**Hand-over note after the visit: robotic welding cell**

The customer is a service company that fits out yards for lattice-tower fittings and builds its own field equipment. Welders are scarce, so it wants 60 robotic MAG welding cells a year: a six-axis arm, a positioner that tilts and turns the work, a vice and an operator's console, all on one platform.

**Work**
- Fittings up to 1.6 m long, 400 mm wide and 500 kg, centre of mass within 100 mm of the turning axis. Both ends must be welded without re-clamping.
- Light parts, up to 50 kg, are gripped centrally by hand, from 50 to 700 mm.
- Loading surface no more than 1.1 m above the operator's feet.
- Half a turn about either positioner axis within 15 s. A seam at the part's end must come back within 1 mm.

**Arm**
- 6 kg at the tool flange besides torch and seam sensor, centre of mass within 100 mm of the flange's centre.

**Site**
- Floor bay 5.5 x 3.5 m. The customer's 350 A welding source, gas and fence stand outside it.
- The platform travels on a truck bed 2.4 m wide. Whole cell under 4 t.
- Supply 3 x 220 V, 11.2 kW. Wire on 300 mm spools, ISO 544 S 300.
- Two shifts, with spatter and grinding dust.
- Safety to ISO 10218: any stop must end arc and motion, and nothing may sink when power fails.

**Service**
- Their own fitters repair in the yard. Motors, gearboxes, bearings and drives must come from the general trade, and each axis must find its zero again without measuring gear.

**Price**
- They aim at 70,000 euros a cell, without the source.

**Our side**
- We are an ordinary machine builder with machining, sheet metal, tube work, welding and paint. Our suppliers cover forging, moulding, die and sand casting, extrusion, gears, heat treatment, printing and electronics.

## Design

## What the work asks for

A 1.6 x 0.4 m fitting sweeps a radius of √(800² + 200²) = 825 mm. The cradle's cheeks therefore stand 2,000 mm apart, and even the cable beside the idle cheek stays 962 from the centre.

The tilt axis has the hardest job. The estimated moments, each at its greatest, are:
- cradle: 550 kg x 9.81 x 0.33 m = 1.8 kN m
- table with vice: 325 kg x 9.81 x 0.21 m = 0.7 kN m
- flat work on the table, 125 mm below the axis: 500 kg x 9.81 x 0.125 m = 0.6 kN m
- 100 mm of offset: 0.5 kN m

The first three peak with the cradle on its side, the last with it level, so together they reach √(3.1² + 0.5²) = 3.1 kN m.

## One station, two columns, one platform

| Choice | Taken | Rejected | Why |
|---|---|---|---|
| Stations | one | two in line | 2 x 2,180 + 3 x 300 + a 775 console = 6,035 mm; the bay has 5,500 |
| Cradle | held at both ends | held at one end | 1,375 kg at 1 m puts 13.5 kN m on one ring and column, and the seam sags with it |
| Platform | grid of 100 x 50 x 4 tube | 40 mm plate | the plate alone is 2.7 t and takes the cell past 4 t |
| Operator's step | loose | part of the platform | about 3 m wide on a 2.4 m truck |
| Arm | our own links, trade units | complete bought arm | its closed drives and spares fail the service demand |

The rotate drive hangs in a box under the cradle. The box's corner sweeps 909 mm round the tilt axis, so the axis lies 1,080 above the deck. That puts the table top 1,105 above the floor, too high to load from there. From the 130 mm step it is 975.

The pedestal stands 960 behind the tilt axis and 1,000 to the side, clear of the box's sweep. This costs reach at the far end; on the centre line it would have to move back to clear the box. Its height puts the shoulder at 1,850. With the torch hanging, the wrist is 647 above the nozzle's end, so a seam at tilt-axis height also needs the wrist near 1,880. The arm then works at its widest: 190 + 700 + √(200² + 980²) = 1,890 mm. On the work's centre line the last 170 mm of the far end lie beyond that, and the turntable brings them round.

## One geared unit for tilt and rotate

Each axis has a slewing ring of 96 teeth, module 4, a 20-tooth pinion and a cycloidal reducer: 145.61 x 96/20 = 699:1. Rotate needs far less torque than tilt, but sharing the unit saves drawings, spares and set-ups.

The pinion's side load sets the limit. 3,400 N m / 0.192 m / cos 20° = 18.8 kN, and the reducer's bearings take 19.8. Two eccentric cams set the mesh to 0.12 mm of backlash. At the end of a 1.6 m part that is 0.12 x 800/192 = 0.5 mm.

A toroidal roller bearing carries the idle end. It aligns itself and floats along the axis, so two welded columns need only shims.

The beam is a box 120 deep. At its large openings the section modulus is about 174 cm³: 1,375 x 9.81 x 2.0/4 = 6.7 kN m gives 39 MPa.

## Torque at each axis

Estimated masses: upper arm 30 kg, elbow with feeder 38, forearm 17, wrist 5, torch and sensor 2.5.

| Axis | Needs, N m | Continuous, N m | Motor and ratio |
|---|---|---|---|
| Tilt | 3,100 | 3,400 | 3 kW, 699 |
| Rotate | 500 x 9.81 x 0.1 = 490 | 2,800 | 2 kW, 699 |
| J1 | 470, full speed in 0.8 s | 490 | 2 kW, 115 |
| J2 | 550 over the table's middle, 800 at full stretch | 765 | 2 kW, 141 |
| J3 | 230, forearm level and torch hanging | 245 | 1 kW, 108 |
| J4 | 20 | 76 | 400 W, 100 |
| J5 | 20 | 31 | 200 W, 100 |
| J6 | 7 | 11 | 100 W, 43 |

J3 has little to spare, so the castings from the elbow outward are aluminium. The links nearer the base are ductile iron. J2 must take the positioner's larger reducer at about 160:1: 765 x 160/141 = 868 N m, an eighth slower. J3 must take the next size up; both need wider seats in the castings. With the torch pointing forward J2 needs 800 + J5's 20 = 820, and J3's heavier reducer comes on top, so the estimated masses must be confirmed before 868 counts as enough.

Every motor has a spring-applied brake. On tilt it holds 20 x 699 = 14 kN m before losses.

The pedestal tube, 324 x 8, sees only 3 MPa from the arm's 1.6 kN m: 1.0 of weight at full stretch and 0.6 as J2 ramps in 0.35 s. It is sized for stiffness.

## What 60 a year allows

Sixty sets a year pay for sand-casting patterns but not for dies. Plate needs only simple jigs, so the positioner is welded.

| Pieces | Material | Process and what it asks |
|---|---|---|
| Platform, columns, cradle, table, pedestal | S235 | sawn or laser-cut, welded; fits drilled or reamed afterwards |
| Drive plates | S235 | flame-cut, milled, screwed in finished, so welding cannot warp the mesh |
| Pinions; their shafts | 16MnCr5; 42CrMo4 | hobbed, hardened, bore ground; turned |
| Jaws, nut carriers; shafts, housings | C45 | milled; turned |
| Arm base, waist, upper arm | ductile iron | sand-cast, 1 to 2° draft, 3 mm stock on cut faces |
| Elbow, forearm, wrist, belt covers | A356 | sand-cast round cores, milled |
| Wrist cap, cable guide, idler seat | aluminium 6061 | turned |
| Console, drive box, motor cover | DC01, 2 mm | laser-cut, bent, powder-coated |
| Weld-return stud, rod, contacts | copper | turned |
| Their insulating sleeves and bush | phenolic laminate | turned |
| J4 cable liner | acetal | turned |

Bought: motors, reducers, slewing rings, bearings, belts, bevel gears, lead screw with gearbox, feeder, torch, sensor, drives and switchgear.

## Holding the work

A left- and right-hand screw moves both jaws together, with an opening of 20 to 826 mm. Heavy work goes under four strap clamps in M12 holes along the ways; if it is longer than the jaws' opening, the jaws are unscrewed first. A bow handle stands 32 mm high at one end of the table, so work that reaches it lies on packing. A strip keeps spatter off the screw.

## Current and cables through turning joints

Weld current must not cross the bearings. It returns through a copper stud under the table, a sprung brush, an insulated copper rod in the stub shaft and a second brush. The brushes are rated 400 A.

The rotate motor's leads pass through the tilt ring. Between two clamps they have 410 + 314 + 346 = 1,070 mm free, so ±180° twists them 180/1.07 = 168° a metre. Their cable allows 180.

The arm's leads rise through the hollow J1 unit, and those of the wrist motors go on through J4. The torch cable runs through J4 and the hollow wrist. Up to the feeder, wire and gas hoses stay outside, where they can be changed quickly.

The mains cable leaves over the deck's rear edge. Left as the laser cuts it, that edge could wear through the sheath, so its top is ground to a 3 mm radius.

## Assembly and yard repair

1. Level and anchor the platform, then build and bolt down the drive column.
2. Bolt the cradle to the ring. True the stub shaft to the ring's axis and dowel it.
3. Slide on the idle column and shim it. Add table and vice.
4. Bolt down the pedestal, set the arm's base and waist on it, and build the arm outward from there.
5. Fit the console, lay the cables and set the zeros.

Each axis has reamed holes for gauge pins at its zero. Belts are tensioned by sliding the motor plates, and the second J6 belt by sliding its idler.

## Check against the brief

| Target | Verdict |
|---|---|
| 500 kg, 100 mm off centre | tilt torque not shown yet: 3.1 of 3.4 kN m leaves under a tenth, on estimated masses and without the new clamping, so the masses and levers of cradle and table must be worked out; clamping missed for a solid part of the full 1.6 x 0.4 m, which covers the clamp holes and needs cross bars on the ways, higher than the handle, with clamp holes outside its 400 mm; missed too for work that stands over about 15 mm high with its packing, so for all that must clear the handle, which needs the longer studs and higher blocks named below; otherwise the clamps' hold is to be tested |
| 1.6 m part turns freely | met: 137 mm clear |
| Both ends in one clamping | met, by turning the table |
| Vice 50 to 700 mm; 50 kg | opening met, 20 to 826; grip to be tested |
| Loading height 1.1 m | met: 975 mm from the step |
| Half turn in 15 s | met: 10.6 s tilt, 7.5 s rotate, plus ramps |
| Seam within 1 mm | backlash takes 0.5; the whole chain to be tested |
| 6 kg at the flange | J2 missed at full stretch: 800 to 820 against 765 N m continuous; met over the table's middle with the torch hanging; J3 missed with the torch pointing forward: 230 + J5's 20 = 250 against 245 |
| Bay 5.5 x 3.5 m | met on the floor: 4.74 x 3.07 m; missed by the arm's hard stops, which let its wrist reach 960 + 1,890 x cos 5° = about 2,840 mm behind the tilt axis, while the bay, measured from the step's front edge, ends 3,500 - 1,420 = 2,080 behind it; the controller keeps the arm from swinging out there, but so that nobody at the back depends on it alone, the hard stops of J1 to J3 must move in, by angles still to be worked out |
| Truck 2.4 m | met: 2.11 m with foot brackets |
| Under 4 t | met by estimate: 3.4 t |
| 3 x 220 V, 11.2 kW | met on ratings: motors 10.7 kW together, 24 V supply and monitor 0.4; losses come on top, but the pinion holds tilt to 3,400 N m x 0.30 rad/s = 1.0 of its 3 kW, so 11.2 - 9.1 = 2.1 kW is left for them |
| 350 A, S 300 spool | met on ratings: torch 350 A, brushes 400 A; hub and cover are drawn for the spool's 300 x 103 mm; heating at full current to be tested |
| Dust and spatter, two shifts | seals and covers fitted; life to be tested |
| ISO 10218, no sinking | stops cut torque, arc and wire, and brakes close; to be tested |
| Trade spares, simple zeros | met, except that the wrist's bevel gears are finished to order; would the customer accept a finished spare pair with each cell? |
| 70,000 euros | not costed; the shared geared unit, welded plate and absence of dies serve it, but suppliers' prices must be added up before release |

Weak spots:
- Until J2 has its larger reducer, long seams should be turned toward the arm.
- The vice's full stroke takes about 200 turns of the handwheel.
- Only J1, J2 and J3 have hard stops; the controller alone limits the other axes.
- The twist loop has little margin: its leads reach their 180° a metre at 1.07 x 180 = 193° of tilt. Tilt therefore needs a limit switch or hard stop short of that, which isn't in the model yet.
- The strap clamps' M12 x 50 screws reach over about 15 mm of work, packing included; thicker work needs longer ones. Too few threads could drop 500 kg, so the clamps must get studs and nuts long enough for the thickest work on its packing, and blocks as high under their rear ends, where their own screws reach only 40 mm.

The model that follows doesn't have these changes yet. Still to do before its release:
1. Set the arm's stop angles against its welding positions, and give tilt its limit switch or hard stop.
2. Draw the new clamping and prove its hold on 500 kg, on its side and overhead.
3. Redraw the seats at J2 and J3, and add up the loads on tilt, J1 and J2 again.
4. Get the customer's answer on the bevel gears, and add up the suppliers' prices.

design.py (build123d, millimetres) builds the pieces and their assembly, and ends with product, the parts list, where each made piece names the folder of its shop programs. Its other words: bodies: what moves as one, the first standing still; joins: how the copies of a body hold; joints: a tree, each at 0 in the pose drawn; stops: copies that meet at the end of a range; couples: gears, screws, belts and cables; springs: their two ends; cables: drawn only; order: each copy with the way it comes from, and how far; show: about six seconds of the product at work; stands: false if it is held, hung or bolted down; mounted: what a wall, door or bench holds; bends: pressed aside as the other moves; yearly: how many are made in a year; spec: the ratings, loads, sizes and flows of such a product; drives: what moves each axis; tools: tool points with their payload; tolerances: datums, sizes and fits that matter, by piece. Part 1 of 7:

FILE: design.py
"""Robotic welding cell: a six-axis hollow-wrist arm on a pedestal, a tilt and rotate positioner with a vice, and a console on a steel platform."""

import functools
import math
from collections import namedtuple
from contextlib import contextmanager

from build123d import *


# ---------------------------------------------------------------- sizes

# Metric threads: pitch, clearance hole; head diameter and socket of ISO 4762
PITCH = {3: 0.5, 4: 0.7, 5: 0.8, 6: 1.0, 8: 1.25, 10: 1.5, 12: 1.75, 16: 2.0}
CLEAR = {3: 3.4, 4: 4.5, 5: 5.5, 6: 6.6, 8: 9, 10: 11, 12: 13.5, 16: 17.5}
HEAD = {3: 5.5, 4: 7, 5: 8.5, 6: 10, 8: 13, 10: 16, 12: 18, 16: 24}
SOCKET = {3: 2.5, 4: 3, 5: 4, 6: 5, 8: 6, 10: 8, 12: 10, 16: 14}
WASHERS, NUT_H, WIDE_M6 = {6: (6.4, 12, 1.6), 12: (13, 24, 2.5), 16: (17, 30, 3)}, {6: 5.2, 16: 14.8}, 7.5  # bent sheets have wide holes
KEYS = {8: (2, 1.2, 1), 10: (3, 1.8, 1.4), 11: (4, 2.5, 1.8), 14: (5, 3, 2.3)}  # DIN 6885, by shaft: width, depth in the shaft and in the hub
LEAD_IN, SINK = 0.8, 0.2  # chamfer of a seat; depth of a countersunk head under the face
PRESS = 0.02  # a bearing's seat is so much smaller than its ring, a miniature bearing's half as much
JOURNAL = 0.01  # a journal is so much larger than its ring, a miniature bearing's half as much
SEAT_PLAY = 0.06  # a seat that is too wide for the boring head is so much wider than its spigot
GROOVES = {1.5: (2, 1.2), 2: (2.6, 1.6), 2.5: (3.3, 2)}  # by an O-ring's cord: width and depth, for a squeeze of a fifth
PORT_D, PORT_DEPTH, PLUG_L, NIPPLE_D = 8, 12, 8, 6  # grease ports M8 x 1, and nipples M6 x 1
ZERO_PIN, AXIS_PIN = 5, 10  # at the zero of each axis, of the arm and of the positioner, two reamed holes line up for a gauge pin
RUN = 0.1  # gap between the fixed and the moving part of a bought unit

# Platform: a welded grid of 100 x 50 x 4 tube under a deck
DECK_Z, DECK_T = 150, 6
RAIL_H, RAIL_W, RAIL_WALL, RAIL_R = 100, 50, 4, 8
RAIL_Z = DECK_Z - DECK_T - RAIL_H / 2
PLATFORM_X, PLATFORM_Y = (-3020, 1500), (-390, 1540)
PLATFORM_LENGTH = PLATFORM_X[1] - PLATFORM_X[0]
SEAM_Y, SEAM_GAP, DECK_SEAM_X = (70, 900), 12, -2300
CROSS_X, PEDESTAL_CROSS_X = (DECK_SEAM_X, -1475, -1005, 0, 1005), (-1275, -725)
BAY_Y = ((PLATFORM_Y[0] + RAIL_W, SEAM_Y[0] - RAIL_W / 2), (SEAM_Y[0] + RAIL_W / 2, SEAM_Y[1] - RAIL_W / 2), (SEAM_Y[1] + RAIL_W / 2, PLATFORM_Y[1] - RAIL_W))
END_Y = ((PLATFORM_Y[0] + RAIL_W / 2, SEAM_Y[0] - SEAM_GAP / 2), (SEAM_Y[0] + SEAM_GAP / 2, SEAM_Y[1] - SEAM_GAP / 2), (SEAM_Y[1] + SEAM_GAP / 2, PLATFORM_Y[1] - RAIL_W / 2))
SOLE_T, SOLE_GAP = 20, 1
SOLE_TOP = DECK_Z - DECK_T + SOLE_T
STEP_X, STEP_Y, STEP_FRAME_Y, STEP_T, STEP_LEG, STEP_LEG_D, STEP_BAYS = (-1460, 1480), (-1420, -395), -520, 5, 25, 48, 4
STEP_LENGTH, STEP_DEPTH = STEP_X[1] - STEP_X[0], STEP_FRAME_Y - STEP_Y[0]
# Each rail: the length of its centre line, and the mitre at each end
RAILS = {"Long rail": (PLATFORM_LENGTH - RAIL_W, 45, -45), "Inner rail": (PLATFORM_LENGTH - 2 * RAIL_W, 0, 0),
         "Front end rail": (END_Y[0][1] - END_Y[0][0], 45, 0), "Middle end rail": (END_Y[1][1] - END_Y[1][0], 0, 0), "Rear end rail": (END_Y[2][1] - END_Y[2][0], 0, -45),
         "Front cross rail": (BAY_Y[0][1] - BAY_Y[0][0], 0, 0), "Middle cross rail": (BAY_Y[1][1] - BAY_Y[1][0], 0, 0), "Rear cross rail": (BAY_Y[2][1] - BAY_Y[2][0], 0, 0),
         "Step long rail": (STEP_LENGTH - RAIL_W, 45, -45), "Step end rail": (STEP_DEPTH - RAIL_W, 45, -45), "Step cross rail": (STEP_DEPTH - 2 * RAIL_W, 0, 0)}

# Levelling feet
FOOT_W, FOOT_REACH, FOOT_T, FOOT_Z, FOOT_BOLT_Y, JACK_SPAN, JACK_L, ANCHOR_L = 220, 90, 20, 52, 50, 100, 80, 100
FOOT_GUSSET_H, FOOT_GUSSET_T, PAD_SIZE = 50, 10, (250, 120, 20)
SIDE_FEET_Y, FRONT_FEET_X, REAR_FEET_X = (160, 990), (-2880, -760, 1370), (-2880, -760, 1370)
PEDESTAL_PAD_R, PEDESTAL_JACK_L, PEDESTAL_ANCHOR_L = 285, 160, 190  # four more pads stand under the pedestal's sole

# Columns
COLUMN_X, COLUMN_L, COLUMN_W, COLUMN_TOP, WALL, CORNER_WELD = 1240, 300, 540, 1590, 10, 6
COLUMN_FOOT, COLUMN_BOLT_X, COLUMN_BOLT_PITCH = (520, 780, 20), 220, 175
SHIM, COLUMN_TOP_T = (140, 2), 20  # the shims bring the two tilt bearings in line
COLUMN_Z = SOLE_TOP + SHIM[1] + COLUMN_FOOT[2]
COLUMN_H = COLUMN_TOP - COLUMN_TOP_T - COLUMN_Z
COLUMN_BOLTS = [(x, k * COLUMN_BOLT_PITCH) for x in (-COLUMN_BOLT_X, COLUMN_BOLT_X) for k in range(-2, 3)]
COLUMN_RIB_Z, EYE_Y = 780, 170  # rib
TILT_Z = 1230
COVER_T, BIG_COVER_D, BIG_COVER_PCD, SMALL_COVER_D, SMALL_COVER_PCD, SMALL_COVER_AT = 3, 390, 344, 156, 124, (186, 285)
MOTOR_COVER_Z, MOTOR_COVER_W, MOTOR_COVER_OUT = (886, 1490), 360, 310
COLUMN_CABLE_AT, GROMMET_D, SOCKET_AT, SOCKET_D = (170, 250), 50, (95, 270), 32
SHEET, FLANGE = 2, 26

# Geared axis, the same for tilt and rotate; z from the back of the drive plate, pinion toward -x
MODULE, RING_TEETH, PINION_TEETH, BACKLASH, RING_BACKLASH = 4, 96, 20, 0.08, 0.04  # as the mesh cams set it
PINION_AT = (-MODULE * (RING_TEETH + PINION_TEETH) / 2, 0)
DRIVE_PLATE_X, DRIVE_PLATE_W, DRIVE_PLATE_T, SEAT, HOLLOW_D = (-350, 170), 340, 30, 1, 60
RING_BORE, RING_RACE, RING_Z, RING_H, GEAR_Z = 200, 280, DRIVE_PLATE_T - SEAT, 48, 42
RING_OPENING, PINION_OPENING = 290, 156
RING_INNER_PCD, RING_INNER_BOLTS, RING_PCD, RING_BOLTS = 236, 12, 340, 20
SPACER_D, SPACER_BORE, SPACER_T, CABLE_GAP, CABLE_GAP_ANGLE = 372, 300, 20, 22, 153
LEAD_GROOVE, LEAD_COVER_R, LEAD_COVER_W = (90, 12), (200, 520), 50  # in the back of the drive cheek: its inner end and depth
PINION_BORE, PINION_KEY, PINION_FLANGE_D, PINION_FLANGE_T, PINION_WASHER = 40, (12, 8, 45), 146, 11, (54, 10)
PINION_SHRINK = 0.06  # the pinion is shrunk on, and this fit alone carries its peak of 980 N m
ADAPTER_D, ADAPTER_T, ADAPTER_SINK, ADAPTER_PORT_Z, ADAPTER_PORT_L = 223, 58, 28, 16, 60
PLATE_SCREWS = [(x, y) for x in (-320, -210, -100, 100) for y in (-150, 150)]  # the plate is finished on the mill, and screwed into its weldment
MESH_SHIFT, CAM_D, CAM_H, CAM_THROW, CAM_FLATS, CAM_ANGLES = 0.5, 30, 18, 1, (24, 6), (120, 240)  # two cams push the reducer toward the ring
RACE_GREASE_AT, TEETH_GREASE_ANGLE = (0, RING_INNER_PCD / 2), 140

# Twist loop of the rotate motor's leads: from a clamp on the cheek along the tilt axis into the motor cover, and back to a clamp on a stay; z as for the geared axis
LOOP_R, LOOP_END_Z, LEAD_LANE = 100, -550, 5.2
LOOP_LEADS = ((10, -1), (7, 1))  # power and encoder: diameter and side
TWIN_CLAMP, TWIN_SPAN, TWIN_RISE = (36, 30, 30), 20, 13.5  # DIN 3015-3, size 1: across, along, height with its cover plate; the places of its bores
CHEEK_CLAMP_Z, STAY_CLAMP_Z, CLAMP_POST = -25, -90, (30, 8)
STAY_W, STAY_T, STAY_BEND_R, STAY_REACH, STAY_BUSH_D = 80, 5, 6, 350, 32
STAY_X = (-45, 2 * LOOP_R + 43)

# Idle bearing: toroidal roller bearing C 2216, which aligns itself and floats along the axis; z from the cheek's back
IDLE_BEARING, IDLE_BEARING_Z, IDLE_SEAL = (80, 140, 33), 70, (95, 120, 12)
STUB_FLANGE, STUB_PCD, STUB_BOLTS, STUB_HOLE_D = (190, 25), 150, 8, 24  # in its wide holes the stub is trued to the slewing ring's axis, and then dowelled
STUB_END, STUB_WASHER, BEARING_CAP, BEARING_CAP_PCD = IDLE_BEARING_Z + IDLE_BEARING[2] - 0.5, (17, 40, 6), (46, 16), 64
HOUSING_FLANGE, HOUSING_D, HOUSING_L, HOUSING_PCD, HOUSING_BOLTS, HOUSING_END_PCD = (250, 20), 180, 133, 218, 8, 160
HOUSING_SEAT, HOUSING_RELIEF = (20, 20 + IDLE_BEARING[2]), 141
HOUSING_PORT_Z, HOUSING_PORT_ANGLE, HOUSING_PORT_R, HOUSING_PORT_L, HOUSING_NOTCH_W, TILT_ZERO_R = 14.5, 67.5, 104, 47, 30, 280  # the nipple sits in a notch of the flange

# Weld return, insulated from cradle and columns: a copper stud on the table, a copper rod through the stub shaft, and a sprung brush on each
STUD_PAD, STUD_FLANGE, STUD_L, STUD_PCD, CONTACT_D = (110, 20), (92, 12), 55, 58, 40
BRUSH_L, ROD_D, ROD_Z, ROD_BUSH, RETURN_GROMMET_X = 15, 28, (-30, 110, 158), (36, 44, -22), 970  # the rod: its end, its collar, its face; the bush: diameter, flange, end
CONTACT_HEAD, CONTACT_STEM, CONTACT_OUT = 45, (24, 50), 20
SLEEVE_FLANGE, SLEEVE_D, SLEEVE_L, SLEEVE_DEPTH, SLEEVE_PCD, CONTACT_PLATE_T = (100, 10), 68, 66, 55, 84, 10
GUIDE_SCREW_Z, KEYWAY, CONTACT_TRAVEL = 16, (6.2, 2.5), 3
SPRING_D, SPRING_WIRE, SPRING_FREE = 31, 3, 42
SPRING_FITTED = SLEEVE_DEPTH + CONTACT_OUT - CONTACT_HEAD

# Cradle
CHEEK_X, CHEEK_T, CRADLE_W, BEAM_Z, GUSSET = 1000, 20, 700, (740, 860), (107, 170)
BEAM_RIB_X, BEAM_OPENING, GUARD_D, GUARD_H = (420, 730), (580, 580), 640, 62
TILT_GUARD, TILT_GUARD_DROP = (500, 58.5), 40
BOX_SIZE, BOX_H, NAME_PLATE, NAME_PLATE_Z = 620, 365, (570, 160), 500
DUCT_X, DUCT_Y, DUCT_W, DUCT_H, DUCT_SCREW_PITCH = (-990, -345), -255, 100, 45, 560
ROTATE_Z = BEAM_Z[1] - WALL - DRIVE_PLATE_T
ZERO_POST, ZERO_POST_AT = (24, 75), (475, -160)

# Table and vice; z from the underside of the table
TURNTABLE_D, TURNTABLE_T, TABLE_BOLT_START = 660, 15, 9
TABLE_Z = ROTATE_Z + GEAR_Z + RING_H + SPACER_T + TURNTABLE_T
TABLE_L, TABLE_W, TABLE_H, TABLE_SIDE_T, WAY_T, SLOT_W = 1550, 400, 145, 15, 15, 116
STRIP_L, STRIP_W, STRIP_T = TABLE_L + 8, 60, 10  # a cover strip keeps spatter off the lead screw
TABLE_GRIP_AT = (745, 118)
TABLE_RIB_X, WAY_SCREW_X, WAY_RIB_Y = 560, (-740, -280, 280, 740), 70
LEDGE, LEDGE_Z = (25, 12), 80
STRAP_HOLES = [(150 * k - 675, 125) for k in range(10)]  # the vice centres the work and holds 50 kg; heavier work is strapped down to these M12 holes
STRAP, STRAP_PARK = (125, 30, 20), [(x, 1050) for x in (-75, -25, 25, 75)]  # the strap clamps are parked on the back of the idle column
SCREW_Z, SCREW_D, SCREW_LEAD, SCREW_END_D = 92, 30, 6, 20
JAW, JAW_X, JAW_NOTCH, JAW_BOLT_SPAN = (125, 150, 100), 392, (64, 60), 90
CARRIER, CARRIER_DROP, JAW_PLAY, TONGUE_GAP = (130, 146), 44, 0.6, 66
NUT_D, NUT_L, NUT_FLANGE, NUT_PCD = 46, 60, (80, 12), 63
HANDWHEEL_X, HANDWHEEL_Y, HANDWHEEL_D, HANDWHEEL_SHAFT_D = -640, -250, 160, 16
WHEEL_BOX_W, WHEEL_BOX_OUT, WHEEL_BOX_T, WHEEL_BOX_Z = 210, 40, 4, (-15, 143)
GEARBOX, GEARBOX_BOLTS, GEARBOX_HUB, GEARBOX_RATIO, CROSS_PIN = 90, 60, 22, 3, 5

# Pedestal
ROBOT_AT, PEDESTAL_TOP, PEDESTAL_D, PEDESTAL_WALL = (-1000, 960), 1380, 324, 8
PEDESTAL_HEAD, PEDESTAL_FOOT, PEDESTAL_BOLT_SPAN, PEDESTAL_GUSSET = (430, 22), (600, 20), 520, (130, 300)
PEDESTAL_BOLTS = [(x * PEDESTAL_BOLT_SPAN / 2, y * PEDESTAL_BOLT_SPAN / 2) for a, b in ((1, 0.4), (0.4, 1)) for x in (-a, a) for y in (-b, b)]
PEDESTAL_L = PEDESTAL_TOP - PEDESTAL_HEAD[1] - SOLE_TOP - PEDESTAL_FOOT[1]

# The arm's links: x forward, y to its left, z up from the underside of the base
SHOULDER, UPPER_ARM, ELBOW_RISE, FOREARM, WRIST_TO_FLANGE = (190, 470), 700, 200, 980, 97
J1_RANGE, J2_RANGE, J3_RANGE, J4_RANGE, J5_RANGE, J6_RANGE = (-175, 175), (-70, 165), (-170, 85), (-150, 150), (-220, 15), (-220, 220)  # from the upright arm, with the torch hanging
DRAFT, STOCK = 2, 3
BUFFER = (32, 22, 16, 22)  # diameter, height, thread, its length
J1_STOP_R, J2_STOP_R, J3_STOP_R, STOP_MARGIN = 218, 135, 100, 0.5
STOP_FOOT, STOP_SINK, STOP_BLADE, STOP_SCREW_SPAN = (40, 80, 14), 9, (16, 24), 50  # J1: a steel block in a pocket under the waist meets a lug on the base
STOP_LUG_X, STOP_LUG_W, STOP_LUG_TOP = (-250, -190), 18, 144
J1_ZERO_R, J1_ZERO_ANGLE, J2_ZERO, J3_ZERO, J4_ZERO_X, J5_ZERO, ZERO_DEPTH = 189, 240, (-50, 88), (0, 74), 178, (0, -52), 5
ZERO_SPOT_D, ZERO_SPOT_Y = 10, -144  # a spot face where J3's hole meets the upper arm's rounded edge

# Servo motors: flange, pilot, bolt circle, screw, shaft, shaft length, body length, encoder length, rotor diameter and length
Motor = namedtuple("Motor", "flange pilot pcd screw shaft shaft_l body encoder rotor rotor_l")
MOTORS = {"3 kW": Motor(130, 110, 145, 8, 22, 45, 225, 30, 72, 125), "2 kW": Motor(130, 110, 145, 8, 22, 45, 135, 30, 72, 62),
          "1 kW": Motor(100, 95, 115, 8, 19, 45, 100, 25, 56, 48), "400 W": Motor(60, 50, 70, 4, 14, 30, 102, 22, 32, 52),
          "200 W": Motor(60, 50, 70, 4, 11, 30, 85, 22, 32, 34), "100 W": Motor(40, 30, 46, 3, 8, 25, 82, 20, 20, 36)}
MOTOR_PLUG, PLUG_WAY = (10, 12, 12), (14, 16)  # the small motors' sockets: height, width, length; and the notch that lets them through their windows

# Cycloidal reducers, z from the output face: case flange, spigot, case circle, screw and count; output, its circle, screw and count; flange from and to, length, motor face
Reducer = namedtuple("Reducer", "flange spigot pcd screw count out out_pcd out_screw out_count front back length motor")
RV125 = Reducer(221, 186, 204, 8, 12, 160, 125, 10, 12, -18, -40, -68, -98)  # its bearings take a pinion's side load of 19.8 kN running; the rated tilt torque gives 18.8
RV80 = Reducer(190, 160, 175, 8, 12, 140, 110, 10, 12, -18, -38, -62, -96)
RV25 = Reducer(135, 112, 124, 5, 12, 98, 76, 8, 9, -16, -34, -56, -96)
RV50C = Reducer(222, 182, 204, 8, 12, 160, 125, 10, 12, -22, -44, -68, -118)
J1_BORE, J1_MODULE, J1_WHEEL_TEETH, J1_PINION_TEETH, J1_GEAR_Z = 57, 2, 78, 22, (134, 154)
J1_MOTOR_AT = (-J1_MODULE * (J1_WHEEL_TEETH + J1_PINION_TEETH) / 2, 0)
J1_MOTOR_POCKET = MOTORS["2 kW"].flange + 2  # it leaves a wall round the waist's seal
J1_GEAR_BEARING = (65, 85, 10)  # the centre gear's upper bearing
J1_GEAR_HUB = (72, 22)  # the centre gear comes loose with its reducer, and its hub slides in from the back: diameter, depth
RV125_RATIO, RV80_RATIO, RV25_RATIO, RV50C_RATIO, WAVE_RATIOS = 145.61, 141, 108, 32.54, {"J4": 50, "J5": 100}
SPIGOT_SEAL_Z, FACE_SEALS = 10, {RV125: 75, RV80: 75, RV25: 50, RV50C: 75}  # O-rings: behind the flange, and their bore in the output face

# Base
BASE_D, BASE_H, BASE_WALL, BASE_FOOT, BASE_BOLT_SPAN = 390, 148, 10, (420, 22), 356
BASE_DOWEL_SLOT = (10, 13, 14)  # the second dowel only clocks
BASE_DECK_Z, BASE_SEAT_Z, BASE_BOSS_D = (40, 50, 64), 60, 190
BASE_BOX_X, BASE_BOX_W, BASE_BOX_H, BASE_BOX_WALL = -285, 210, 120, 14
CONNECTOR_PLATE_T, CONNECTOR_SCREW_Z, CONNECTOR_Z, CONNECTOR_SPAN, CONNECTOR_WINDOW, TRUNK_ENTRY = 4, (18, 96), 80, 130, (112, 36), 28
BOARD, BOARD_HOLES, BOARD_Z, BOARD_PLUG_X, STANDOFF = (120, 44, 1.6), (112, 36), 32, 42, 10
CELLS, CELL_PEGS = [(8, 9.5), (8, -9.5)], [(-2.75, -6), (-49.23, 6)]  # the holders' plus pins, and their pegs from there
GUIDE_TUBE, GUIDE_TOP, GUIDE_PCD, GUIDE_SEAL_Z = (50, 44, 84, 5), 196, 70, 10

# Waist
WAIST_D, WAIST_Z, WAIST_BOSS_D, WAIST_CHAMBER = 400, (151, 185), 272, (170, 158)
WAIST_SEAT_Z = BASE_SEAT_Z - RV50C.motor
J2_OUTPUT_Y, J2_BOSS_R, J2_RELIEF_R = -98, 112, 88
MOTOR_FACE_Y = J2_OUTPUT_Y - RV80.motor
WAIST_OUTLINE = [(62, 168, 17), (232, 168, 17), (*SHOULDER, J2_BOSS_R), (62, 497, 22)]
APRON = [(151, 42, 248, 190), (300, 42, 272, 176), (490, 42, 299, 140)]  # z, rear, front, width
RAMP, RAMP_ANGLE = [(-215, 520), (-190, 465), (-140, 405), (-75, 358), (-9, 312), (72, 276), (170, 262)], 132
APRON_WALL, WAIST_ROOM, WAIST_ROOM_Y = 12, (-10, 234, 190, 350), -50  # rear, front, floor, top
WAIST_LOCKS = [(-10, -172), (-130, -112), (-130, 112)]  # holes for the machining fixture and the transport lock
HARNESS_AT, WAIST_SEAL, WAIST_SEAL_Z = (120, 255), (50, 62, 7), 175
J1_PORTS, J1_PORT_L, J2_PORT_Y, J2_PORT_ANGLES, J2_PORT_L = [(5, -60), (5, 60)], 30, -18, (0, 90), 62
SPOOL_FOOT, SPOOL_FOOT_AT, SPOOL_SCREW_SPAN, SPOOL_FOOT_SPAN = (130, 40, 40), (-35, 165), 100, 60
SPOOL_AT, SPOOL_PLATE_T = (-80, 422), 6
SPOOL_D, SPOOL_W, SPOOL_BORE, SPOOL_PIN_R = 300, 103, 50.5, 44.5  # wire spool ISO 544 S 300
SPOOL_COVER_D, HUB_SHOULDER = SPOOL_D + 18, 14
SPOOL_PLATE = [(30, 192, 10), (SPOOL_AT[0], SPOOL_AT[1], 45), (-235, 262, 12), (-258, 192, 10)]

# Upper arm, z from the shoulder
ARM_Y, ARM_LEAN, ARM_PARTING_Y, ARM_HUB_R, ARM_WALL, ARM_WEB_Y, ARM_EDGE_R = (-175, -93), 2, -118, (112, 88), 7, -116, (24, 12)
ARM_WAIST = (80, 450, 3000)  # half width, where, radius of the flanks
ARM_POCKET_D, ARM_CLAMP_Z = (146, 106), (230, 520)

# Elbow, x and z from J3
J3_BOSS_R, BARREL_D, BARREL_X, BARREL_BORE = 78, 166, (30, 190), 140
J3_PORT_Y, J3_PORT_ANGLES, J3_PORT_L = -31, (-125, -65), 38
ELBOW_OUTLINE = [(0, 0, J3_BOSS_R), (98, 22, 28), (160, 150, 25), (62, 180, 25), (-4, 98, 24), (-105, 50, 22)]
ELBOW_GUSSET, ELBOW_POCKET = [(112, 70, 16), (158, 150, 24), (62, 160, 24), (62, 100, 16)], [(92, 66, 12), (120, 104, 10), (52, 104, 12)]
J4_OUTPUT_X, J4_WEB_X, J4_SPIGOT, J4_CASE_D, J4_CASE_PCD, J4_OUT_D, J4_OUT_PCD, J4_BOLTS = 210, (150, 164), 100, 132, 116, 160, 145, 12
J4_SHAFT, J4_MOTOR_Y, BELT_CASE_R, BELT_CASE_X, J4_FLOOR_X, J4_BELT_X = (65, 57), 125, 66, 74, 62, 43
J4_PULLEYS, J4_COVER_T, J4_PILOT = (28, 56), 3, (120, 3)
LINER, LINER_REAR = (55, 50, 84, 4), 24  # a tube on the J4 output keeps the cables off the fast hollow shaft: diameter, bore, flange, its thickness
FEEDER, FEEDER_AT, FEEDER_SCREWS, FEEDER_EAR = (290, 135, 185), (-225, 22, 96), (200, 44), [(-104, 50), (-62, 62)]
FEEDER_SHEET, FEEDER_SHELF_X, JUNCTION, JUNCTION_Z = 5, (-345, -48), (130, 44, 62), 60
SADDLE_SPAN, SADDLE_X, SADDLE_Z = 66, 140, ELBOW_RISE + 81.5

# Forearm, x and z from the wrist centre
FOREARM_X = J4_OUTPUT_X - FOREARM
TUBE_D, TUBE_WALL, TUBE_END_X, FOREARM_FLANGE_T = 128, 6, -425, 14
FORK_OUTLINE = [(0, 0, 58), (-330, -292, 400), (-420, 72, 35), (-428, 30, 27), (-245, -398, -400)]
FORK_GAP, FORK_FLOOR, FORK_RIM, FORK_RIM_W, FORK_COVER, FORK_COVER_WALL = 51, 62, 86, 13, 15, 4
MOTOR_BOX_X, MOTOR_BOX_Z, MOTOR_ROOM, LEAD_SLOT_X, LEAD_SLOT_W = -257, 17, (-445, -265, 23, 97), -342, 30
J5_MOTOR_AT, J6_MOTOR_AT, IDLER_AT = (-385, 57), (-308, 57), (-206, 43)
J5_PULLEYS, J6_PULLEYS, J5_BELT_Y, J6_BELT_Y = (28, 28), (18, 48, 20, 64), 85, (-76, -88)
COVER_SPOTS = [(45, 24), (30, -41), (-110, 70), (-125, -10), (-280, 96), (-280, 9), (-436, 92), (-442, 18)]  # the screws lie on the rim next to these
MOTOR_PLATE_T = 4
# Tension plates: length, width, span of the slots, slots along x
MOTOR_PLATES = {"400 W": (68, 98, (42, 80)), "200 W": (98, 66, (80, 44)), "100 W": (76, 46, (58, 28))}
IDLER_SEAT, IDLER_BEARING, IDLER_KEY = (80, 25, 22), (8, 16, 5), (20, 20)  # the key: its middle and length
IDLER_SEAT_W, IDLER_SCREW_SPAN, IDLER_SLIDE, IDLER_TURN = 36, 64, 2.5, -12  # it slides along the second belt; its screws lie clear of the pulleys, between the strands

# Wrist, z along J6 from the wrist centre
WRIST_D, WRIST_Z, WRIST_FACE_Y, WRIST_BOSS_D, WRIST_ROOM_D = 96, (-58, 44), 49, 62, 78
J5_FLANGE, J5_SPIGOT, J5_CASE_PCD, J5_OUT_D, J5_OUT_PCD, J5_BOLTS, J5_SEAT_Y, J5_SHAFT = 79, 63, 71, 44, 27, 8, 43, 10
RING_BEARING, PINION_BEARING = (55, 72, 9), (10, 22, 6)
TRUNNION_SPIGOT, TRUNNION_PCD, TRUNNION_Y, TRUNNION_BEARING_Y = 36, 45, (-40, -72), -55
BEVEL_MODULE, BEVEL_TEETH, BEVEL_FACE, BEVEL_BACKLASH, WHEEL_PIN_Z, WRIST_PORT_Z = 1.25, (12, 60), 7.5, 0.04, -36, 4
WRIST_SHIM, BEVEL_SHIM = (55.2, 62, 0.5), (10.1, 16, 0.5)  # picked at assembly: they set the end play of J6 and the depth of the mesh
CAP_Z, CAP_PCD, CAP_BOLTS, LOWER_BEARING_Z, UPPER_BEARING_Z, WRIST_SEAL_W = -85, 87, 6, -74, 22, 7
# Tool flange of a hollow wrist: 55 spigot, 45 H7 bore, six M4, and a 5 H7 dowel on their circle
TOOL_FLANGE, TOOL_SPIGOT, TOOL_BORE, TOOL_PCD, TOOL_BOLTS, TOOL_COLLAR = (74, 10), 55, 45, 64, 6, 60
TORCH_L, TORCH_BEND, TORCH_BODY_D, SENSOR_BRACKET_Z, SENSOR_BRACKET_T = 445, (20, 112), 36, -300, 15
TORCH_FLAT, TORCH_COLLAR, INDEX_PIN, INDEX_AT = 15, (52, 10), 3, (0, -23)  # a flat clocks the torch in its mount, a pin on its collar the sensor's bracket
CLAMP_SLIT, CLAMP_EAR, CLAMP_SCREW_Y = 3.2, (12, 42), 33
SENSOR, SENSOR_X, SENSOR_SCREW_X, SLEEVE_CLAMP_X, BUNDLE_D = (130, 60, 86), -90, (-60, -120), 135, 36

# Console: its outline in y and z, counter-clockwise from the toe
CONSOLE_X, CONSOLE_W = -2630, 775
CONSOLE = [(-245, 0), (365, 0), (365, 1222), (229, 1222), (66, 895), (-255, 870), (-255, 775), (-140, 750), (-140, 55), (-245, 35)]
DOOR, DOOR_Z, DOOR_OPENING, HINGE_D, HINGE_PIN, HINGE_Z, HANDLE_Z = (700, 664, 14), 400, (660, 620), 12, 15, (170, 630), 400
DOOR_GAP, GASKET, LOCK_X, LOCK_CATCH, CAM_RAMP = 1, (10, 13.5, 1.5), 305, 12, (8, 2.2)
PANEL, PANEL_AT, MONITOR, MONITOR_AT, BUTTON_AT, RESET_AT = (310, 200), (170, 180), (450, 290, 40), (-170, 200), (215, 42), (150, 42)
FAN, FAN_SPAN, FAN_AT, GRIP_AT, GRIP_SPAN = 135, 105, (215, 222), (105, 603), 96
RACK, RACK_Y, RACK_Z, EARTH_STUD_AT, RACK_BOARD_AT = (630, 590), 325, 400, (70, -100), (22, -60)
# On the back, from its middle and its foot: main switch, the teach pendant in its holder, and the sockets for it and for the guarding of the site
SWITCH, SWITCH_AT, SWITCH_SCREWS, SWITCH_ENTRY = (110, 160, 90), (-150, 920), (80, 130), 25
PENDANT, HOLDER, HOLDER_AT, HOLDER_SCREWS, PANEL_SOCKETS = (220, 280, 50), (230, 110, 60), (130, 900), (170, 80), [(10, 770), (-50, 770)]
# Inside the back, above their drives: the braking resistors of tilt and rotate
RESISTOR, RESISTOR_FOOT, RESISTOR_SPAN, RESISTORS_AT = (215, 60, 30), (255, 40, 2), 238, [(-200, 735), (-200, 810)]
# On the rack: width, height, depth, and the places
GEAR = {"Large servo drive": ((90, 190, 180), [(x, 140) for x in (-260, -160, -60, 40)]), "Small servo drive": ((45, 170, 170), [(x, 140) for x in (120, 175, 230, 285)]),
        "Motion computer": ((110, 130, 180), [(-255, -60)]), "Vision computer": ((80, 130, 180), [(-155, -60)]), "IO module": ((100, 85, 60), [(-60, -60)]), "Fuse block": ((60, 85, 60), [(122, -60)]),
        "Power supply": ((85, 125, 130), [(200, -60)]), "Safety relay": ((60, 100, 115), [(280, -60)]), "Main breaker": ((54, 85, 75), [(-283, -200)]),
        "Servo breaker": ((54, 85, 75), [(x, -200) for x in (-222, -166, -110, -54)]), "Drive breaker": ((54, 85, 75), [(2, -200)]), "Control breaker": ((36, 85, 75), [(52, -200)]),
        "Contactor": ((55, 85, 110), [(102, -200)]), "Terminal strip": ((170, 85, 75), [(222, -200)])}
CONSOLE_BOLTS, GLAND_Z = [(x, y) for x in (-250, 250) for y in (-60, 140)], 48
# Glands in the back: where, thread, and the diameter and place of each cable in it
GLANDS = {"Signal gland": (-240, 32, [(18, 0, 0)]), "Mains gland": (SWITCH_AT[0] + SWITCH_ENTRY, 32, [(18, 0, 0)]), "Source gland": (0, 32, [(8, -5, 0), (6, 5, 0)]), "Trunk gland": (120, 40, [(24, 0, 0)]),
          "Positioner gland": (240, 50, [(13, 8, 8), (8, -8, 8), (10, -8, -8), (7, 8, -8)])}


# ---------------------------------------------------------------- sketches and features

CENTRE = ((0, 0),)
ALONG_Y = Plane.XZ  # sketch x and y are x and z; its normal is -y
ALONG_X = Plane.YZ


def polar(r, angle, at=(0, 0)):
    return at[0] + r * math.cos(math.radians(angle)), at[1] + r * math.sin(math.radians(angle))


def ring(pcd, count, start=0, at=(0, 0)):
    return [polar(pcd / 2, start + 360 * k / count, at) for k in range(count)]


def corners(span_x, span_y, at=(0, 0)):
    return [(at[0] + i * span_x / 2, at[1] + j * span_y / 2) for i in (-1, 1) for j in (-1, 1)]


def discs(d, points=CENTRE, plane=Plane.XY):
    with BuildSketch(plane) as sketch:
        with Locations(*points):
            Circle(d / 2)
    return sketch.sketch


def panels(width, height, r=0, points=CENTRE, plane=Plane.XY):
    with BuildSketch(plane) as sketch:
        with Locations(*points):
            RectangleRounded(width, height, r) if r else Rectangle(width, height)
    return sketch.sketch


def shape(points, plane=Plane.XY, r=0):
    """A polygon; a third number at a point rounds that corner."""
    with BuildSketch(plane) as sketch:
        Polygon(*[p[:2] for p in points], align=None)
        for point in points:
            if radius := point[2] if len(point) > 2 else r:
                fillet(sketch.vertices().sort_by_distance((*point[:2], 0))[0], radius)
    return sketch.sketch


def hexagon(across, plane):
    return shape(ring(across / math.cos(math.pi / 6), 6), plane)


def half_section(*points):
    """The section of a turned piece from (diameter, z); a third number chamfers that corner."""
    flat, out = [Vector(p[0] / 2, p[1]) for p in points], []
    for k, point in enumerate(points):
        here, near = flat[k], (flat[k - 1], flat[(k + 1) % len(flat)])
        out += [here + (other - here).normalized() * point[2] for other in near] if len(point) > 2 else [here]
    return shape([(p.X, p.Y) for p in out], Plane.XZ)


def wrapped(circles, inset=0, plane=Plane.XY):
    """The outline that runs counter-clockwise round the circles (x, y, r); a negative radius is hollow."""
    circles, runs = [(x, y, r - inset) for x, y, r in circles], []
    for (x0, y0, r0), (x1, y1, r1) in zip(circles, circles[1:] + circles[:1]):
        out = math.degrees(math.atan2(y1 - y0, x1 - x0) - math.acos((r0 - r1) / math.hypot(x1 - x0, y1 - y0)))
        runs.append((out, polar(r0, out, (x0, y0)), polar(r1, out, (x1, y1))))
    with BuildSketch(plane) as sketch:
        with BuildLine():
            for (x, y, r), before, after in zip(circles, runs[-1:] + runs, runs):
                turn = (after[0] - before[0]) % 360 - 360 * (r < 0)
                ThreePointArc(before[2], polar(r, before[0] + turn / 2, (x, y)), after[1])
                Line(after[1], after[2])
        make_face()
    return sketch.sketch


def folded(path, width, t=SHEET, r=None):
    """The section of a bent sheet that lies to the left of the path (x, z), on its edge y = width / 2."""
    r, line = r or t, [Vector(*p) for p in path]
    left = [Vector(a.Y - b.Y, b.X - a.X).normalized() for a, b in zip(line, line[1:])]
    near, far = [], []
    for k, point in enumerate(line):
        a, b = left[max(k - 1, 0)], left[min(k, len(left) - 1)]
        inner, turn = point + (a + b) * t / (1 + a.dot(b)), a.cross(b).Z
        near.append((point.X, point.Y, 0 if abs(turn) < 1e-6 else r + t * (turn > 0)))
        far.append((inner.X, inner.Y, 0 if abs(turn) < 1e-6 else r + t * (turn < 0)))
    return shape(near + far[::-1], ALONG_Y.offset(-width / 2))


def hat(width, height, flange=FLANGE):
    """The path of a channel that hangs under z = 0 by two outward flanges."""
    x, z = width / 2, -SHEET
    return [(-x - flange, z), (-x, z), (-x, -height), (x, -height), (x, z), (x + flange, z)]


def gear_outline(module, teeth, backlash, plane=Plane.XY, size=1, addendum=1):
    """Involute teeth of 20 degrees; a tooth points along +x."""
    pitch = module * teeth / 2
    base, tip, root = pitch * math.cos(math.radians(20)), pitch + addendum * module, pitch - 1.25 * module
    involute = lambda r: math.tan(math.acos(base / r)) - math.acos(base / r)
    half = lambda r: math.degrees((math.pi * module / 2 - backlash) / (2 * pitch) + involute(pitch) - involute(max(r, base)))
    start = max(base, root)
    at = lambda r, side, k=0: polar(r * size, 360 * k / teeth + side * half(r))
    with BuildSketch(plane) as sketch:
        with BuildLine(mode=Mode.PRIVATE) as tooth:
            for side in (-1, 1):
                ThreePointArc(at(start, side), at(0.6 * start + 0.4 * tip, side), at(tip, side))
                if start > root:
                    Line(at(root, side), at(start, side))
            ThreePointArc(at(tip, -1), at(tip, 0), at(tip, 1))
            ThreePointArc(at(root, 1), polar(root * size, 180 / teeth), at(root, -1, 1))
        make_face([edge.rotate(Axis.Z, 360 * k / teeth) for k in range(teeth) for edge in tooth.edges()])
    return sketch.sketch


def post(d, z0, z1, points=CENTRE, plane=Plane.XY, mode=Mode.ADD):
    extrude(discs(d, points, plane.offset(z0)), z1 - z0, plane.z_dir, mode=mode)


def drill(d, z0, z1, points=CENTRE, plane=Plane.XY):
    post(d, z0, z1, points, plane, Mode.SUBTRACT)


def slab(width, height, z0, z1, r=0, points=CENTRE, plane=Plane.XY, mode=Mode.ADD):
    extrude(panels(width, height, r, points, plane.offset(z0)), z1 - z0, plane.z_dir, mode=mode)


def window(width, height, z0, z1, r=0, points=CENTRE, plane=Plane.XY):
    slab(width, height, z0, z1, r, points, plane, Mode.SUBTRACT)


def block(x, y, z, mode=Mode.ADD):
    slab(abs(x[1] - x[0]), abs(y[1] - y[0]), *z, 0, [(sum(x) / 2, sum(y) / 2)], mode=mode)


def spin(*points, mode=Mode.ADD):
    revolve(half_section(*points), Axis.Z, mode=mode)


def sink_d(screw):
    return round(2.24 * screw + 2 * SINK, 2)


def countersink(screw, z, points=CENTRE):
    for x, y in points:
        revolve(Pos(x, y) * half_section((0, z), (sink_d(screw), z), (0, z - sink_d(screw) / 2)), Axis((x, y, 0), (0, 0, 1)), mode=Mode.SUBTRACT)


def seat(d, mouth, floor, at=(0, 0), plane=Plane.XY):
    """A bore with a lead-in, from the face at mouth to floor along the plane's normal."""
    way = math.copysign(LEAD_IN, floor - mouth)
    place = plane.location * Pos(*at)
    section = half_section((0, mouth), (d + 2 * LEAD_IN, mouth), (d, mouth + way), (d, floor), (0, floor))
    revolve(place * section, Axis(place.position, plane.z_dir), mode=Mode.SUBTRACT)


def pin_hole(d, mouth, floor, at, plane=Plane.XY):
    """A blind reamed hole; it ends in the drill's point."""
    place, point = plane.location * Pos(*at), math.copysign(0.3 * d, floor - mouth)
    revolve(place * half_section((0, mouth), (d, mouth), (d, floor), (0, floor + point)), Axis(place.position, plane.z_dir), mode=Mode.SUBTRACT)


def groove(d, z, cord):
    """For an O-ring round a spigot."""
    width, depth = GROOVES[cord]
    spin((d - 2 * depth, z - width / 2), (d + 1, z - width / 2), (d + 1, z + width / 2), (d - 2 * depth, z + width / 2), mode=Mode.SUBTRACT)


def face_groove(bore, cord):
    """For an O-ring in the face z = 0."""
    width, depth = GROOVES[cord]
    spin((bore + cord - width, 0), (bore + cord + width, 0), (bore + cord + width, -depth), (bore + cord - width, -depth), mode=Mode.SUBTRACT)


def radial_ports(plane, z, r, angles):
    """The mouths of grease ports round a boss."""
    return [Plane(plane.from_local_coords((*polar(r, angle), z)), z_dir=plane.from_local_coords(polar(1, angle)) - plane.origin) for angle in angles]


def grease_ports(mouths, length, thread=PORT_D):
    for mouth in mouths:
        drill(thread, -PORT_DEPTH, 2, plane=mouth)
        drill(thread - 1, -length, 0, plane=mouth)


# ---------------------------------------------------------------- platform

def make_rail(name):
    length, first, last = RAILS[name]
    with BuildPart() as rail:
        slab(RAIL_W, RAIL_H, -RAIL_W, length + RAIL_W, RAIL_R, plane=ALONG_X)
        window(RAIL_W - 2 * RAIL_WALL, RAIL_H - 2 * RAIL_WALL, -RAIL_W, length + RAIL_W, RAIL_R - RAIL_WALL, plane=ALONG_X)
        split(bisect_by=Plane((0, 0, 0), z_dir=(1, -math.tan(math.radians(first)), 0)))
        split(bisect_by=Plane((length, 0, 0), z_dir=(-1, math.tan(math.radians(last)), 0)))
    return rail.part


def deck_plate(x0, x1):
    """Part of the deck, in the cell's x and y. The tread pattern is left off"""
    with BuildPart() as deck:
        block((x0, x1), PLATFORM_Y, (0, DECK_T))
        fillet(deck.faces().sort_by(Axis.Y)[-1].edges().sort_by(Axis.Z)[-1], 3)  # the mains cable crosses this edge
        window(COLUMN_FOOT[0] + 2 * SOLE_GAP, COLUMN_FOOT[1] + 2 * SOLE_GAP, 0, DECK_T, points=[(-COLUMN_X, 0), (COLUMN_X, 0)])
        window(*[PEDESTAL_FOOT[0] + 2 * SOLE_GAP] * 2, 0, DECK_T, points=[ROBOT_AT])
        drill(6, 0, DECK_T, [(CONSOLE_X + x, y) for x, y in CONSOLE_BOLTS])
    return deck.part


def make_main_deck():
    return deck_plate(DECK_SEAM_X, PLATFORM_X[1])


def make_console_deck():
    return deck_plate(PLATFORM_X[0], DECK_SEAM_X)


def make_step_deck():
    with BuildPart() as deck:
        block(STEP_X, STEP_Y, (0, STEP_T))
    return deck.part


def make_step_leg():
    with BuildPart() as leg:
        post(STEP_LEG_D, 0, STEP_LEG)
    return leg.part


def make_column_sole():
    with BuildPart() as sole:
        slab(*COLUMN_FOOT[:2], 0, SOLE_T)
        window(220, 460, 0, SOLE_T, 30)
        drill(16, 0, SOLE_T, COLUMN_BOLTS)
    return sole.part


JACKS = [(-JACK_SPAN / 2, FOOT_BOLT_Y), (JACK_SPAN / 2, FOOT_BOLT_Y)]
PEDESTAL_PADS = [Plane((*polar(PEDESTAL_PAD_R - FOOT_BOLT_Y, angle), 0), x_dir=polar(1, angle - 90), z_dir=(0, 0, 1)) for angle in range(45, 360, 90)]


def make_pedestal_sole():
    with BuildPart() as sole:
        slab(PEDESTAL_FOOT[0], PEDESTAL_FOOT[0], 0, SOLE_T)
        drill(280, 0, SOLE_T)
        drill(16, 0, SOLE_T, PEDESTAL_BOLTS)
        for pad in PEDESTAL_PADS:
            drill(16, 0, SOLE_T, JACKS, pad)
            drill(18, 0, SOLE_T, [(0, FOOT_BOLT_Y)], pad)
    return sole.part


def make_foot_bracket():
    with BuildPart() as bracket:
        slab(FOOT_W, FOOT_REACH, 0, FOOT_T, points=[(0, FOOT_REACH / 2)])
        drill(16, 0, FOOT_T, JACKS)
        drill(18, 0, FOOT_T, [(0, FOOT_BOLT_Y)])
    return bracket.part


def make_foot_gusset():
    with BuildPart() as gusset:
        extrude(shape([(0, 0), (FOOT_REACH - 10, 0), (FOOT_REACH - 10, 10), (12, FOOT_GUSSET_H), (0, FOOT_GUSSET_H)]), FOOT_GUSSET_T, (0, 0, 1))
    return gusset.part


def make_floor_pad():
    with BuildPart() as pad:
        slab(*PAD_SIZE[:2], 0, PAD_SIZE[2], 5)
        drill(16, 0, PAD_SIZE[2])
    return pad.part


# ---------------------------------------------------------------- columns: the walls have the cell's y and z as their x and y

def wall_blank():
    return panels(COLUMN_W - 2 * CORNER_WELD, COLUMN_H, points=[(0, COLUMN_Z + COLUMN_H / 2)])  # open corners take a weld in place of a bend


TILT_AT = (0, TILT_Z)
TEETH_GREASE_AT = polar(MODULE * RING_TEETH / 2, TEETH_GREASE_ANGLE)
MESH_CAMS = [polar((RV125.flange + CAM_D) / 2, angle, PINION_AT) for angle in CAM_ANGLES]
CAM_SCREWS = [polar(CAM_THROW, angle + 90, at) for angle, at in zip(CAM_ANGLES, MESH_CAMS)]
MOTOR_COVER_MID, MOTOR_COVER_H = sum(MOTOR_COVER_Z) / 2, MOTOR_COVER_Z[1] - MOTOR_COVER_Z[0]
MOTOR_COVER_SCREWS = [(side * (MOTOR_COVER_W / 2 + 16), k * (MOTOR_COVER_H / 2 - 40)) for side in (-1, 1) for k in (-1, 0, 1)]

def drive_openings(on_wall=lambda x, y: (x, y)):
    """In the wall that a drive plate is screwed to."""
    plate_screws = [on_wall(*at) for at in PLATE_SCREWS]
    drill(RING_OPENING, 0, WALL, [on_wall(0, 0)])
    drill(PINION_OPENING, 0, WALL, [on_wall(*PINION_AT)])
    drill(11, 0, WALL, [on_wall(*TEETH_GREASE_AT)])
    drill(CLEAR[12], 0, WALL, plate_screws)
    countersink(12, WALL, plate_screws)


def make_drive_wall():
    with BuildPart() as wall:
        extrude(wall_blank(), WALL)
        drive_openings(lambda x, y: (-y, TILT_Z + x))
        drill(GROMMET_D, 0, WALL, [COLUMN_CABLE_AT])
    return wall.part


def make_motor_wall():
    with BuildPart() as wall:
        extrude(wall_blank(), WALL)
        window(DRIVE_PLATE_W + 10, MOTOR_COVER_H - 16, 0, WALL, 20, [(0, MOTOR_COVER_MID)])
        drill(6, 0, WALL, [(y, MOTOR_COVER_MID + z) for y, z in MOTOR_COVER_SCREWS])
        drill(GROMMET_D, 0, WALL, [COLUMN_CABLE_AT])
    return wall.part


def make_bearing_wall():
    with BuildPart() as wall:
        extrude(wall_blank(), WALL)
        drill(HOUSING_D + 1, 0, WALL, [TILT_AT])
        drill(CLEAR[12], 0, WALL, ring(HOUSING_PCD, HOUSING_BOLTS, at=TILT_AT))
        drill(AXIS_PIN, 0, WALL, [(0, TILT_Z + TILT_ZERO_R)])
    return wall.part


def make_cover_wall():
    with BuildPart() as wall:
        extrude(wall_blank(), WALL)
        drill(BIG_COVER_PCD - 40, 0, WALL, [TILT_AT])
        drill(SMALL_COVER_PCD - 30, 0, WALL, [SMALL_COVER_AT])
        drill(8, 0, WALL, ring(BIG_COVER_PCD, 6, at=TILT_AT) + ring(SMALL_COVER_PCD, 2, at=SMALL_COVER_AT))
    return wall.part


def make_column_side(cable=False):
    with BuildPart() as side:
        slab(COLUMN_L - 2 * WALL, COLUMN_H, 0, WALL, points=[(0, COLUMN_Z + COLUMN_H / 2)])
        if cable:
            drill(SOCKET_D + 0.5, 0, WALL, [SOCKET_AT])
            drill(12, 0, WALL, STRAP_PARK)
    return side.part


def make_column_cable_side():
    return make_column_side(cable=True)


def make_column_foot():
    with BuildPart() as foot:
        slab(COLUMN_FOOT[0] - 10, COLUMN_FOOT[1] - 10, 0, COLUMN_FOOT[2], 8)
        window(220, 460, 0, COLUMN_FOOT[2], 30)
        drill(CLEAR[16], 0, COLUMN_FOOT[2], COLUMN_BOLTS)
    return foot.part


def make_column_shim():
    """It slides in under the foot, round the slackened bolts."""
    width, t = SHIM
    edge = COLUMN_FOOT[0] / 2 - 5
    with BuildPart() as shim:
        slab(width, COLUMN_FOOT[1] - 10, 0, t, 8, [(edge - width / 2, 0)])
        window(2 * COLUMN_BOLT_X + 20, 20, 0, t, 9.99, [(0, y) for x, y in COLUMN_BOLTS if x > 0])
    return shim.part


def make_column_rib():
    with BuildPart() as rib:
        slab(COLUMN_L - 2 * WALL, COLUMN_W - 2 * WALL, 0, WALL, 12)
        window(170, 400, 0, WALL, 50)
    return rib.part


def make_column_top():
    with BuildPart() as top:
        slab(COLUMN_L - 4, COLUMN_W - 4, 0, COLUMN_TOP_T, 12)
        drill(12, 0, COLUMN_TOP_T, [(0, -EYE_Y), (0, EYE_Y)])
    return top.part


def round_cover(d, pcd, count):
    with BuildPart() as cover:
        post(d, 0, COVER_T)
        drill(CLEAR[8], 0, COVER_T, ring(pcd, count))
    return cover.part


def make_bearing_cover():
    return round_cover(BIG_COVER_D, BIG_COVER_PCD, 6)


def make_hand_hole_cover():
    return round_cover(SMALL_COVER_D, SMALL_COVER_PCD, 2)


MOTOR_COVER_PATH, BOX_PATH, DUCT_PATH = hat(MOTOR_COVER_W, MOTOR_COVER_OUT), hat(BOX_SIZE, BOX_H), hat(DUCT_W, DUCT_H)


def make_motor_cover():
    with BuildPart() as cover:
        extrude(folded(MOTOR_COVER_PATH, MOTOR_COVER_H), MOTOR_COVER_H, (0, -1, 0))
        drill(WIDE_M6, -SHEET, 0, MOTOR_COVER_SCREWS)
        window(220, 8, -MOTOR_COVER_OUT, -MOTOR_COVER_OUT + SHEET, 3, [(0, side * (120 + 24 * k)) for side in (-1, 1) for k in range(6)])  # vents
    return cover.part


def end_panel(width, height):
    """The sheet that closes a hat section, in its x and z."""
    x = width / 2 - SHEET
    return shape([(-x, 0), (-x, SHEET - height, 3), (x, SHEET - height, 3), (x, 0)])


def make_motor_cover_end():
    with BuildPart() as end:
        extrude(end_panel(MOTOR_COVER_W, MOTOR_COVER_OUT), SHEET, (0, 0, 1))
    return end.part


# ---------------------------------------------------------------- the geared axes of the positioner

def case_bolts(unit, at=(0, 0)):
    return ring(unit.pcd, unit.count, 180 / unit.count, at)


def output_bolts(unit, at=(0, 0)):
    return ring(unit.out_pcd, unit.out_count, 0, at)


def motor_bolts(size, at=(0, 0)):
    return ring(MOTORS[size].pcd, 4, 45, at)


PLATE_PORTS = [Plane((*at, 0), z_dir=(0, 0, -1)) for at in (RACE_GREASE_AT, TEETH_GREASE_AT)]


def make_drive_plate():
    top = DRIVE_PLATE_T
    with BuildPart() as plate:
        slab(DRIVE_PLATE_X[1] - DRIVE_PLATE_X[0], DRIVE_PLATE_W, 0, top, 20, [(sum(DRIVE_PLATE_X) / 2, 0)])
        drill(RING_OPENING - 4, RING_Z, top)
        drill(ADAPTER_D, 0, SEAT, [PINION_AT])
        seat(RV125.spigot + 2 * MESH_SHIFT, SEAT, top, PINION_AT)
        drill(HOLLOW_D, 0, top)
        drill(12, 0, top, ring(RING_INNER_PCD, RING_INNER_BOLTS, 15) + PLATE_SCREWS)
        drill(8, SEAT, SEAT + 20, case_bolts(RV125, PINION_AT))
        drill(10, 0, 22, CAM_SCREWS)
        drill(6, 0, 14, ring(SLEEVE_PCD, 4, 45))
        grease_ports(PLATE_PORTS, top, NIPPLE_D)
    return plate.part


def make_mesh_cam():
    """It is turned by its flats with the reducer's screws slack, and locked by its own screw."""
    across, height = CAM_FLATS
    with BuildPart() as cam:
        spin((0, 0), (CAM_D, 0, 0.5), (CAM_D, CAM_H, 0.5), (0, CAM_H))
        window(CAM_D, CAM_D, CAM_H - height, CAM_H, points=[(0, side * (across + CAM_D) / 2) for side in (-1, 1)])
        drill(10.2, 0, CAM_H, [(CAM_THROW, 0)])
    return cam.part


def make_ring_spacer():
    with BuildPart() as spacer:
        post(SPACER_D, 0, SPACER_T)
        drill(SPACER_BORE, 0, SPACER_T)
        drill(CLEAR[16], 0, SPACER_T, ring(RING_PCD, RING_BOLTS))
        window(SPACER_D / 2, CABLE_GAP, 0, SPACER_T, points=[(SPACER_D / 3, 0)], plane=Plane.XY.rotated((0, 0, CABLE_GAP_ANGLE)))  # the motor's cables leave here
    return spacer.part


PINION_Z = GEAR_Z - SEAT + RV125.front  # above the reducer's output face
REDUCER_PILOT = (60, 4)
KEY_Z, KEY_DEPTH = PINION_Z + 2, 5


def make_pinion_shaft():
    end, (key_w, _, key_l) = PINION_Z + RING_H - 1, PINION_KEY
    with BuildPart() as shaft:
        spin((0, -REDUCER_PILOT[1]), (REDUCER_PILOT[0] - 0.02, -REDUCER_PILOT[1], LEAD_IN), (REDUCER_PILOT[0] - 0.02, 0), (PINION_FLANGE_D, 0, LEAD_IN), (PINION_FLANGE_D, PINION_FLANGE_T, LEAD_IN),
             (56, PINION_FLANGE_T), (56, PINION_Z, LEAD_IN), (PINION_BORE + PINION_SHRINK, PINION_Z), (PINION_BORE + PINION_SHRINK, end, LEAD_IN), (0, end))
        drill(CLEAR[10], 0, PINION_FLANGE_T, output_bolts(RV125))
        drill(10, end - 24, end)
        for side in (-1, 1):
            window(key_w, 2 * key_l, side * (PINION_BORE / 2 - KEY_DEPTH), side * PINION_BORE, key_w / 2 - 0.01, [(0, KEY_Z + key_l)], ALONG_X)  # two keys DIN 6885 12 x 8
    return shaft.part


PINION_KEYWAYS = (PINION_BORE + 2 * 3.3, PINION_KEY[0], 0.5)


def make_pinion():
    with BuildPart() as pinion:
        with BuildSketch() as teeth:
            add(gear_outline(MODULE, PINION_TEETH, BACKLASH))
            fillet(teeth.vertices().filter_by(lambda v: math.hypot(v.X, v.Y) < MODULE * (PINION_TEETH / 2 - 1)), 0.45 * MODULE)
        extrude(amount=RING_H, dir=(0, 0, 1))
        seat(PINION_BORE, 0, RING_H)
        window(*PINION_KEYWAYS[:2], 0, RING_H, PINION_KEYWAYS[2])
    return pinion.part


def make_pinion_washer():
    with BuildPart() as washer:
        post(PINION_WASHER[0], 0, PINION_WASHER[1])
        drill(CLEAR[10], 0, PINION_WASHER[1])
        countersink(10, PINION_WASHER[1])
    return washer.part


ADAPTER_PORTS = radial_ports(Plane.XY, ADAPTER_PORT_Z, ADAPTER_D / 2, (-90, 90))


def make_motor_adapter():
    """z from the motor's face. It takes the reducer's spigot and a 130 servo flange."""
    depth, pilot, spigot = RV125.back - RV125.length + 1, MOTORS["2 kW"].pilot, RV125.spigot
    with BuildPart() as adapter:
        spin((pilot, 0, LEAD_IN), (ADAPTER_D, 0, LEAD_IN), (ADAPTER_D, ADAPTER_T, LEAD_IN), (spigot, ADAPTER_T, LEAD_IN), (spigot, ADAPTER_T - depth), (pilot, ADAPTER_T - depth))
        drill(CLEAR[8], 0, ADAPTER_T, case_bolts(RV125))
        drill(14, 0, ADAPTER_SINK, case_bolts(RV125))
        drill(8, 0, 20, motor_bolts("2 kW"))
        grease_ports(ADAPTER_PORTS, ADAPTER_PORT_L)
    return adapter.part


STUB_SCREWS, STUB_DOWELS, BEARING_CAP_SCREWS = ring(STUB_PCD, STUB_BOLTS, 180 / STUB_BOLTS), ring(STUB_PCD, 2), ring(BEARING_CAP_PCD, 4)


def make_stub_shaft():
    journal, bore = IDLE_BEARING[0] + 2 * JOURNAL, ROD_BUSH[0]
    with BuildPart() as shaft:
        spin((bore, 0), (STUB_FLANGE[0], 0, 1), (*STUB_FLANGE, 1), (IDLE_SEAL[0], STUB_FLANGE[1]), (IDLE_SEAL[0], IDLE_BEARING_Z, 2), (journal, IDLE_BEARING_Z), (journal, STUB_END, 1), (bore, STUB_END))
        drill(16, 0, STUB_FLANGE[1], STUB_SCREWS)
        drill(10, 0, STUB_FLANGE[1], STUB_DOWELS)
        drill(8, STUB_END - 20, STUB_END, BEARING_CAP_SCREWS)
    return shaft.part


def make_bearing_cap():
    """It clamps the inner ring, and the inner seal runs on it."""
    bore, t = BEARING_CAP
    with BuildPart() as cap:
        spin((bore, 0), (IDLE_SEAL[0], 0, 0.5), (IDLE_SEAL[0], t, 1.5), (bore, t))
        drill(CLEAR[8], 0, t, BEARING_CAP_SCREWS)
    return cap.part
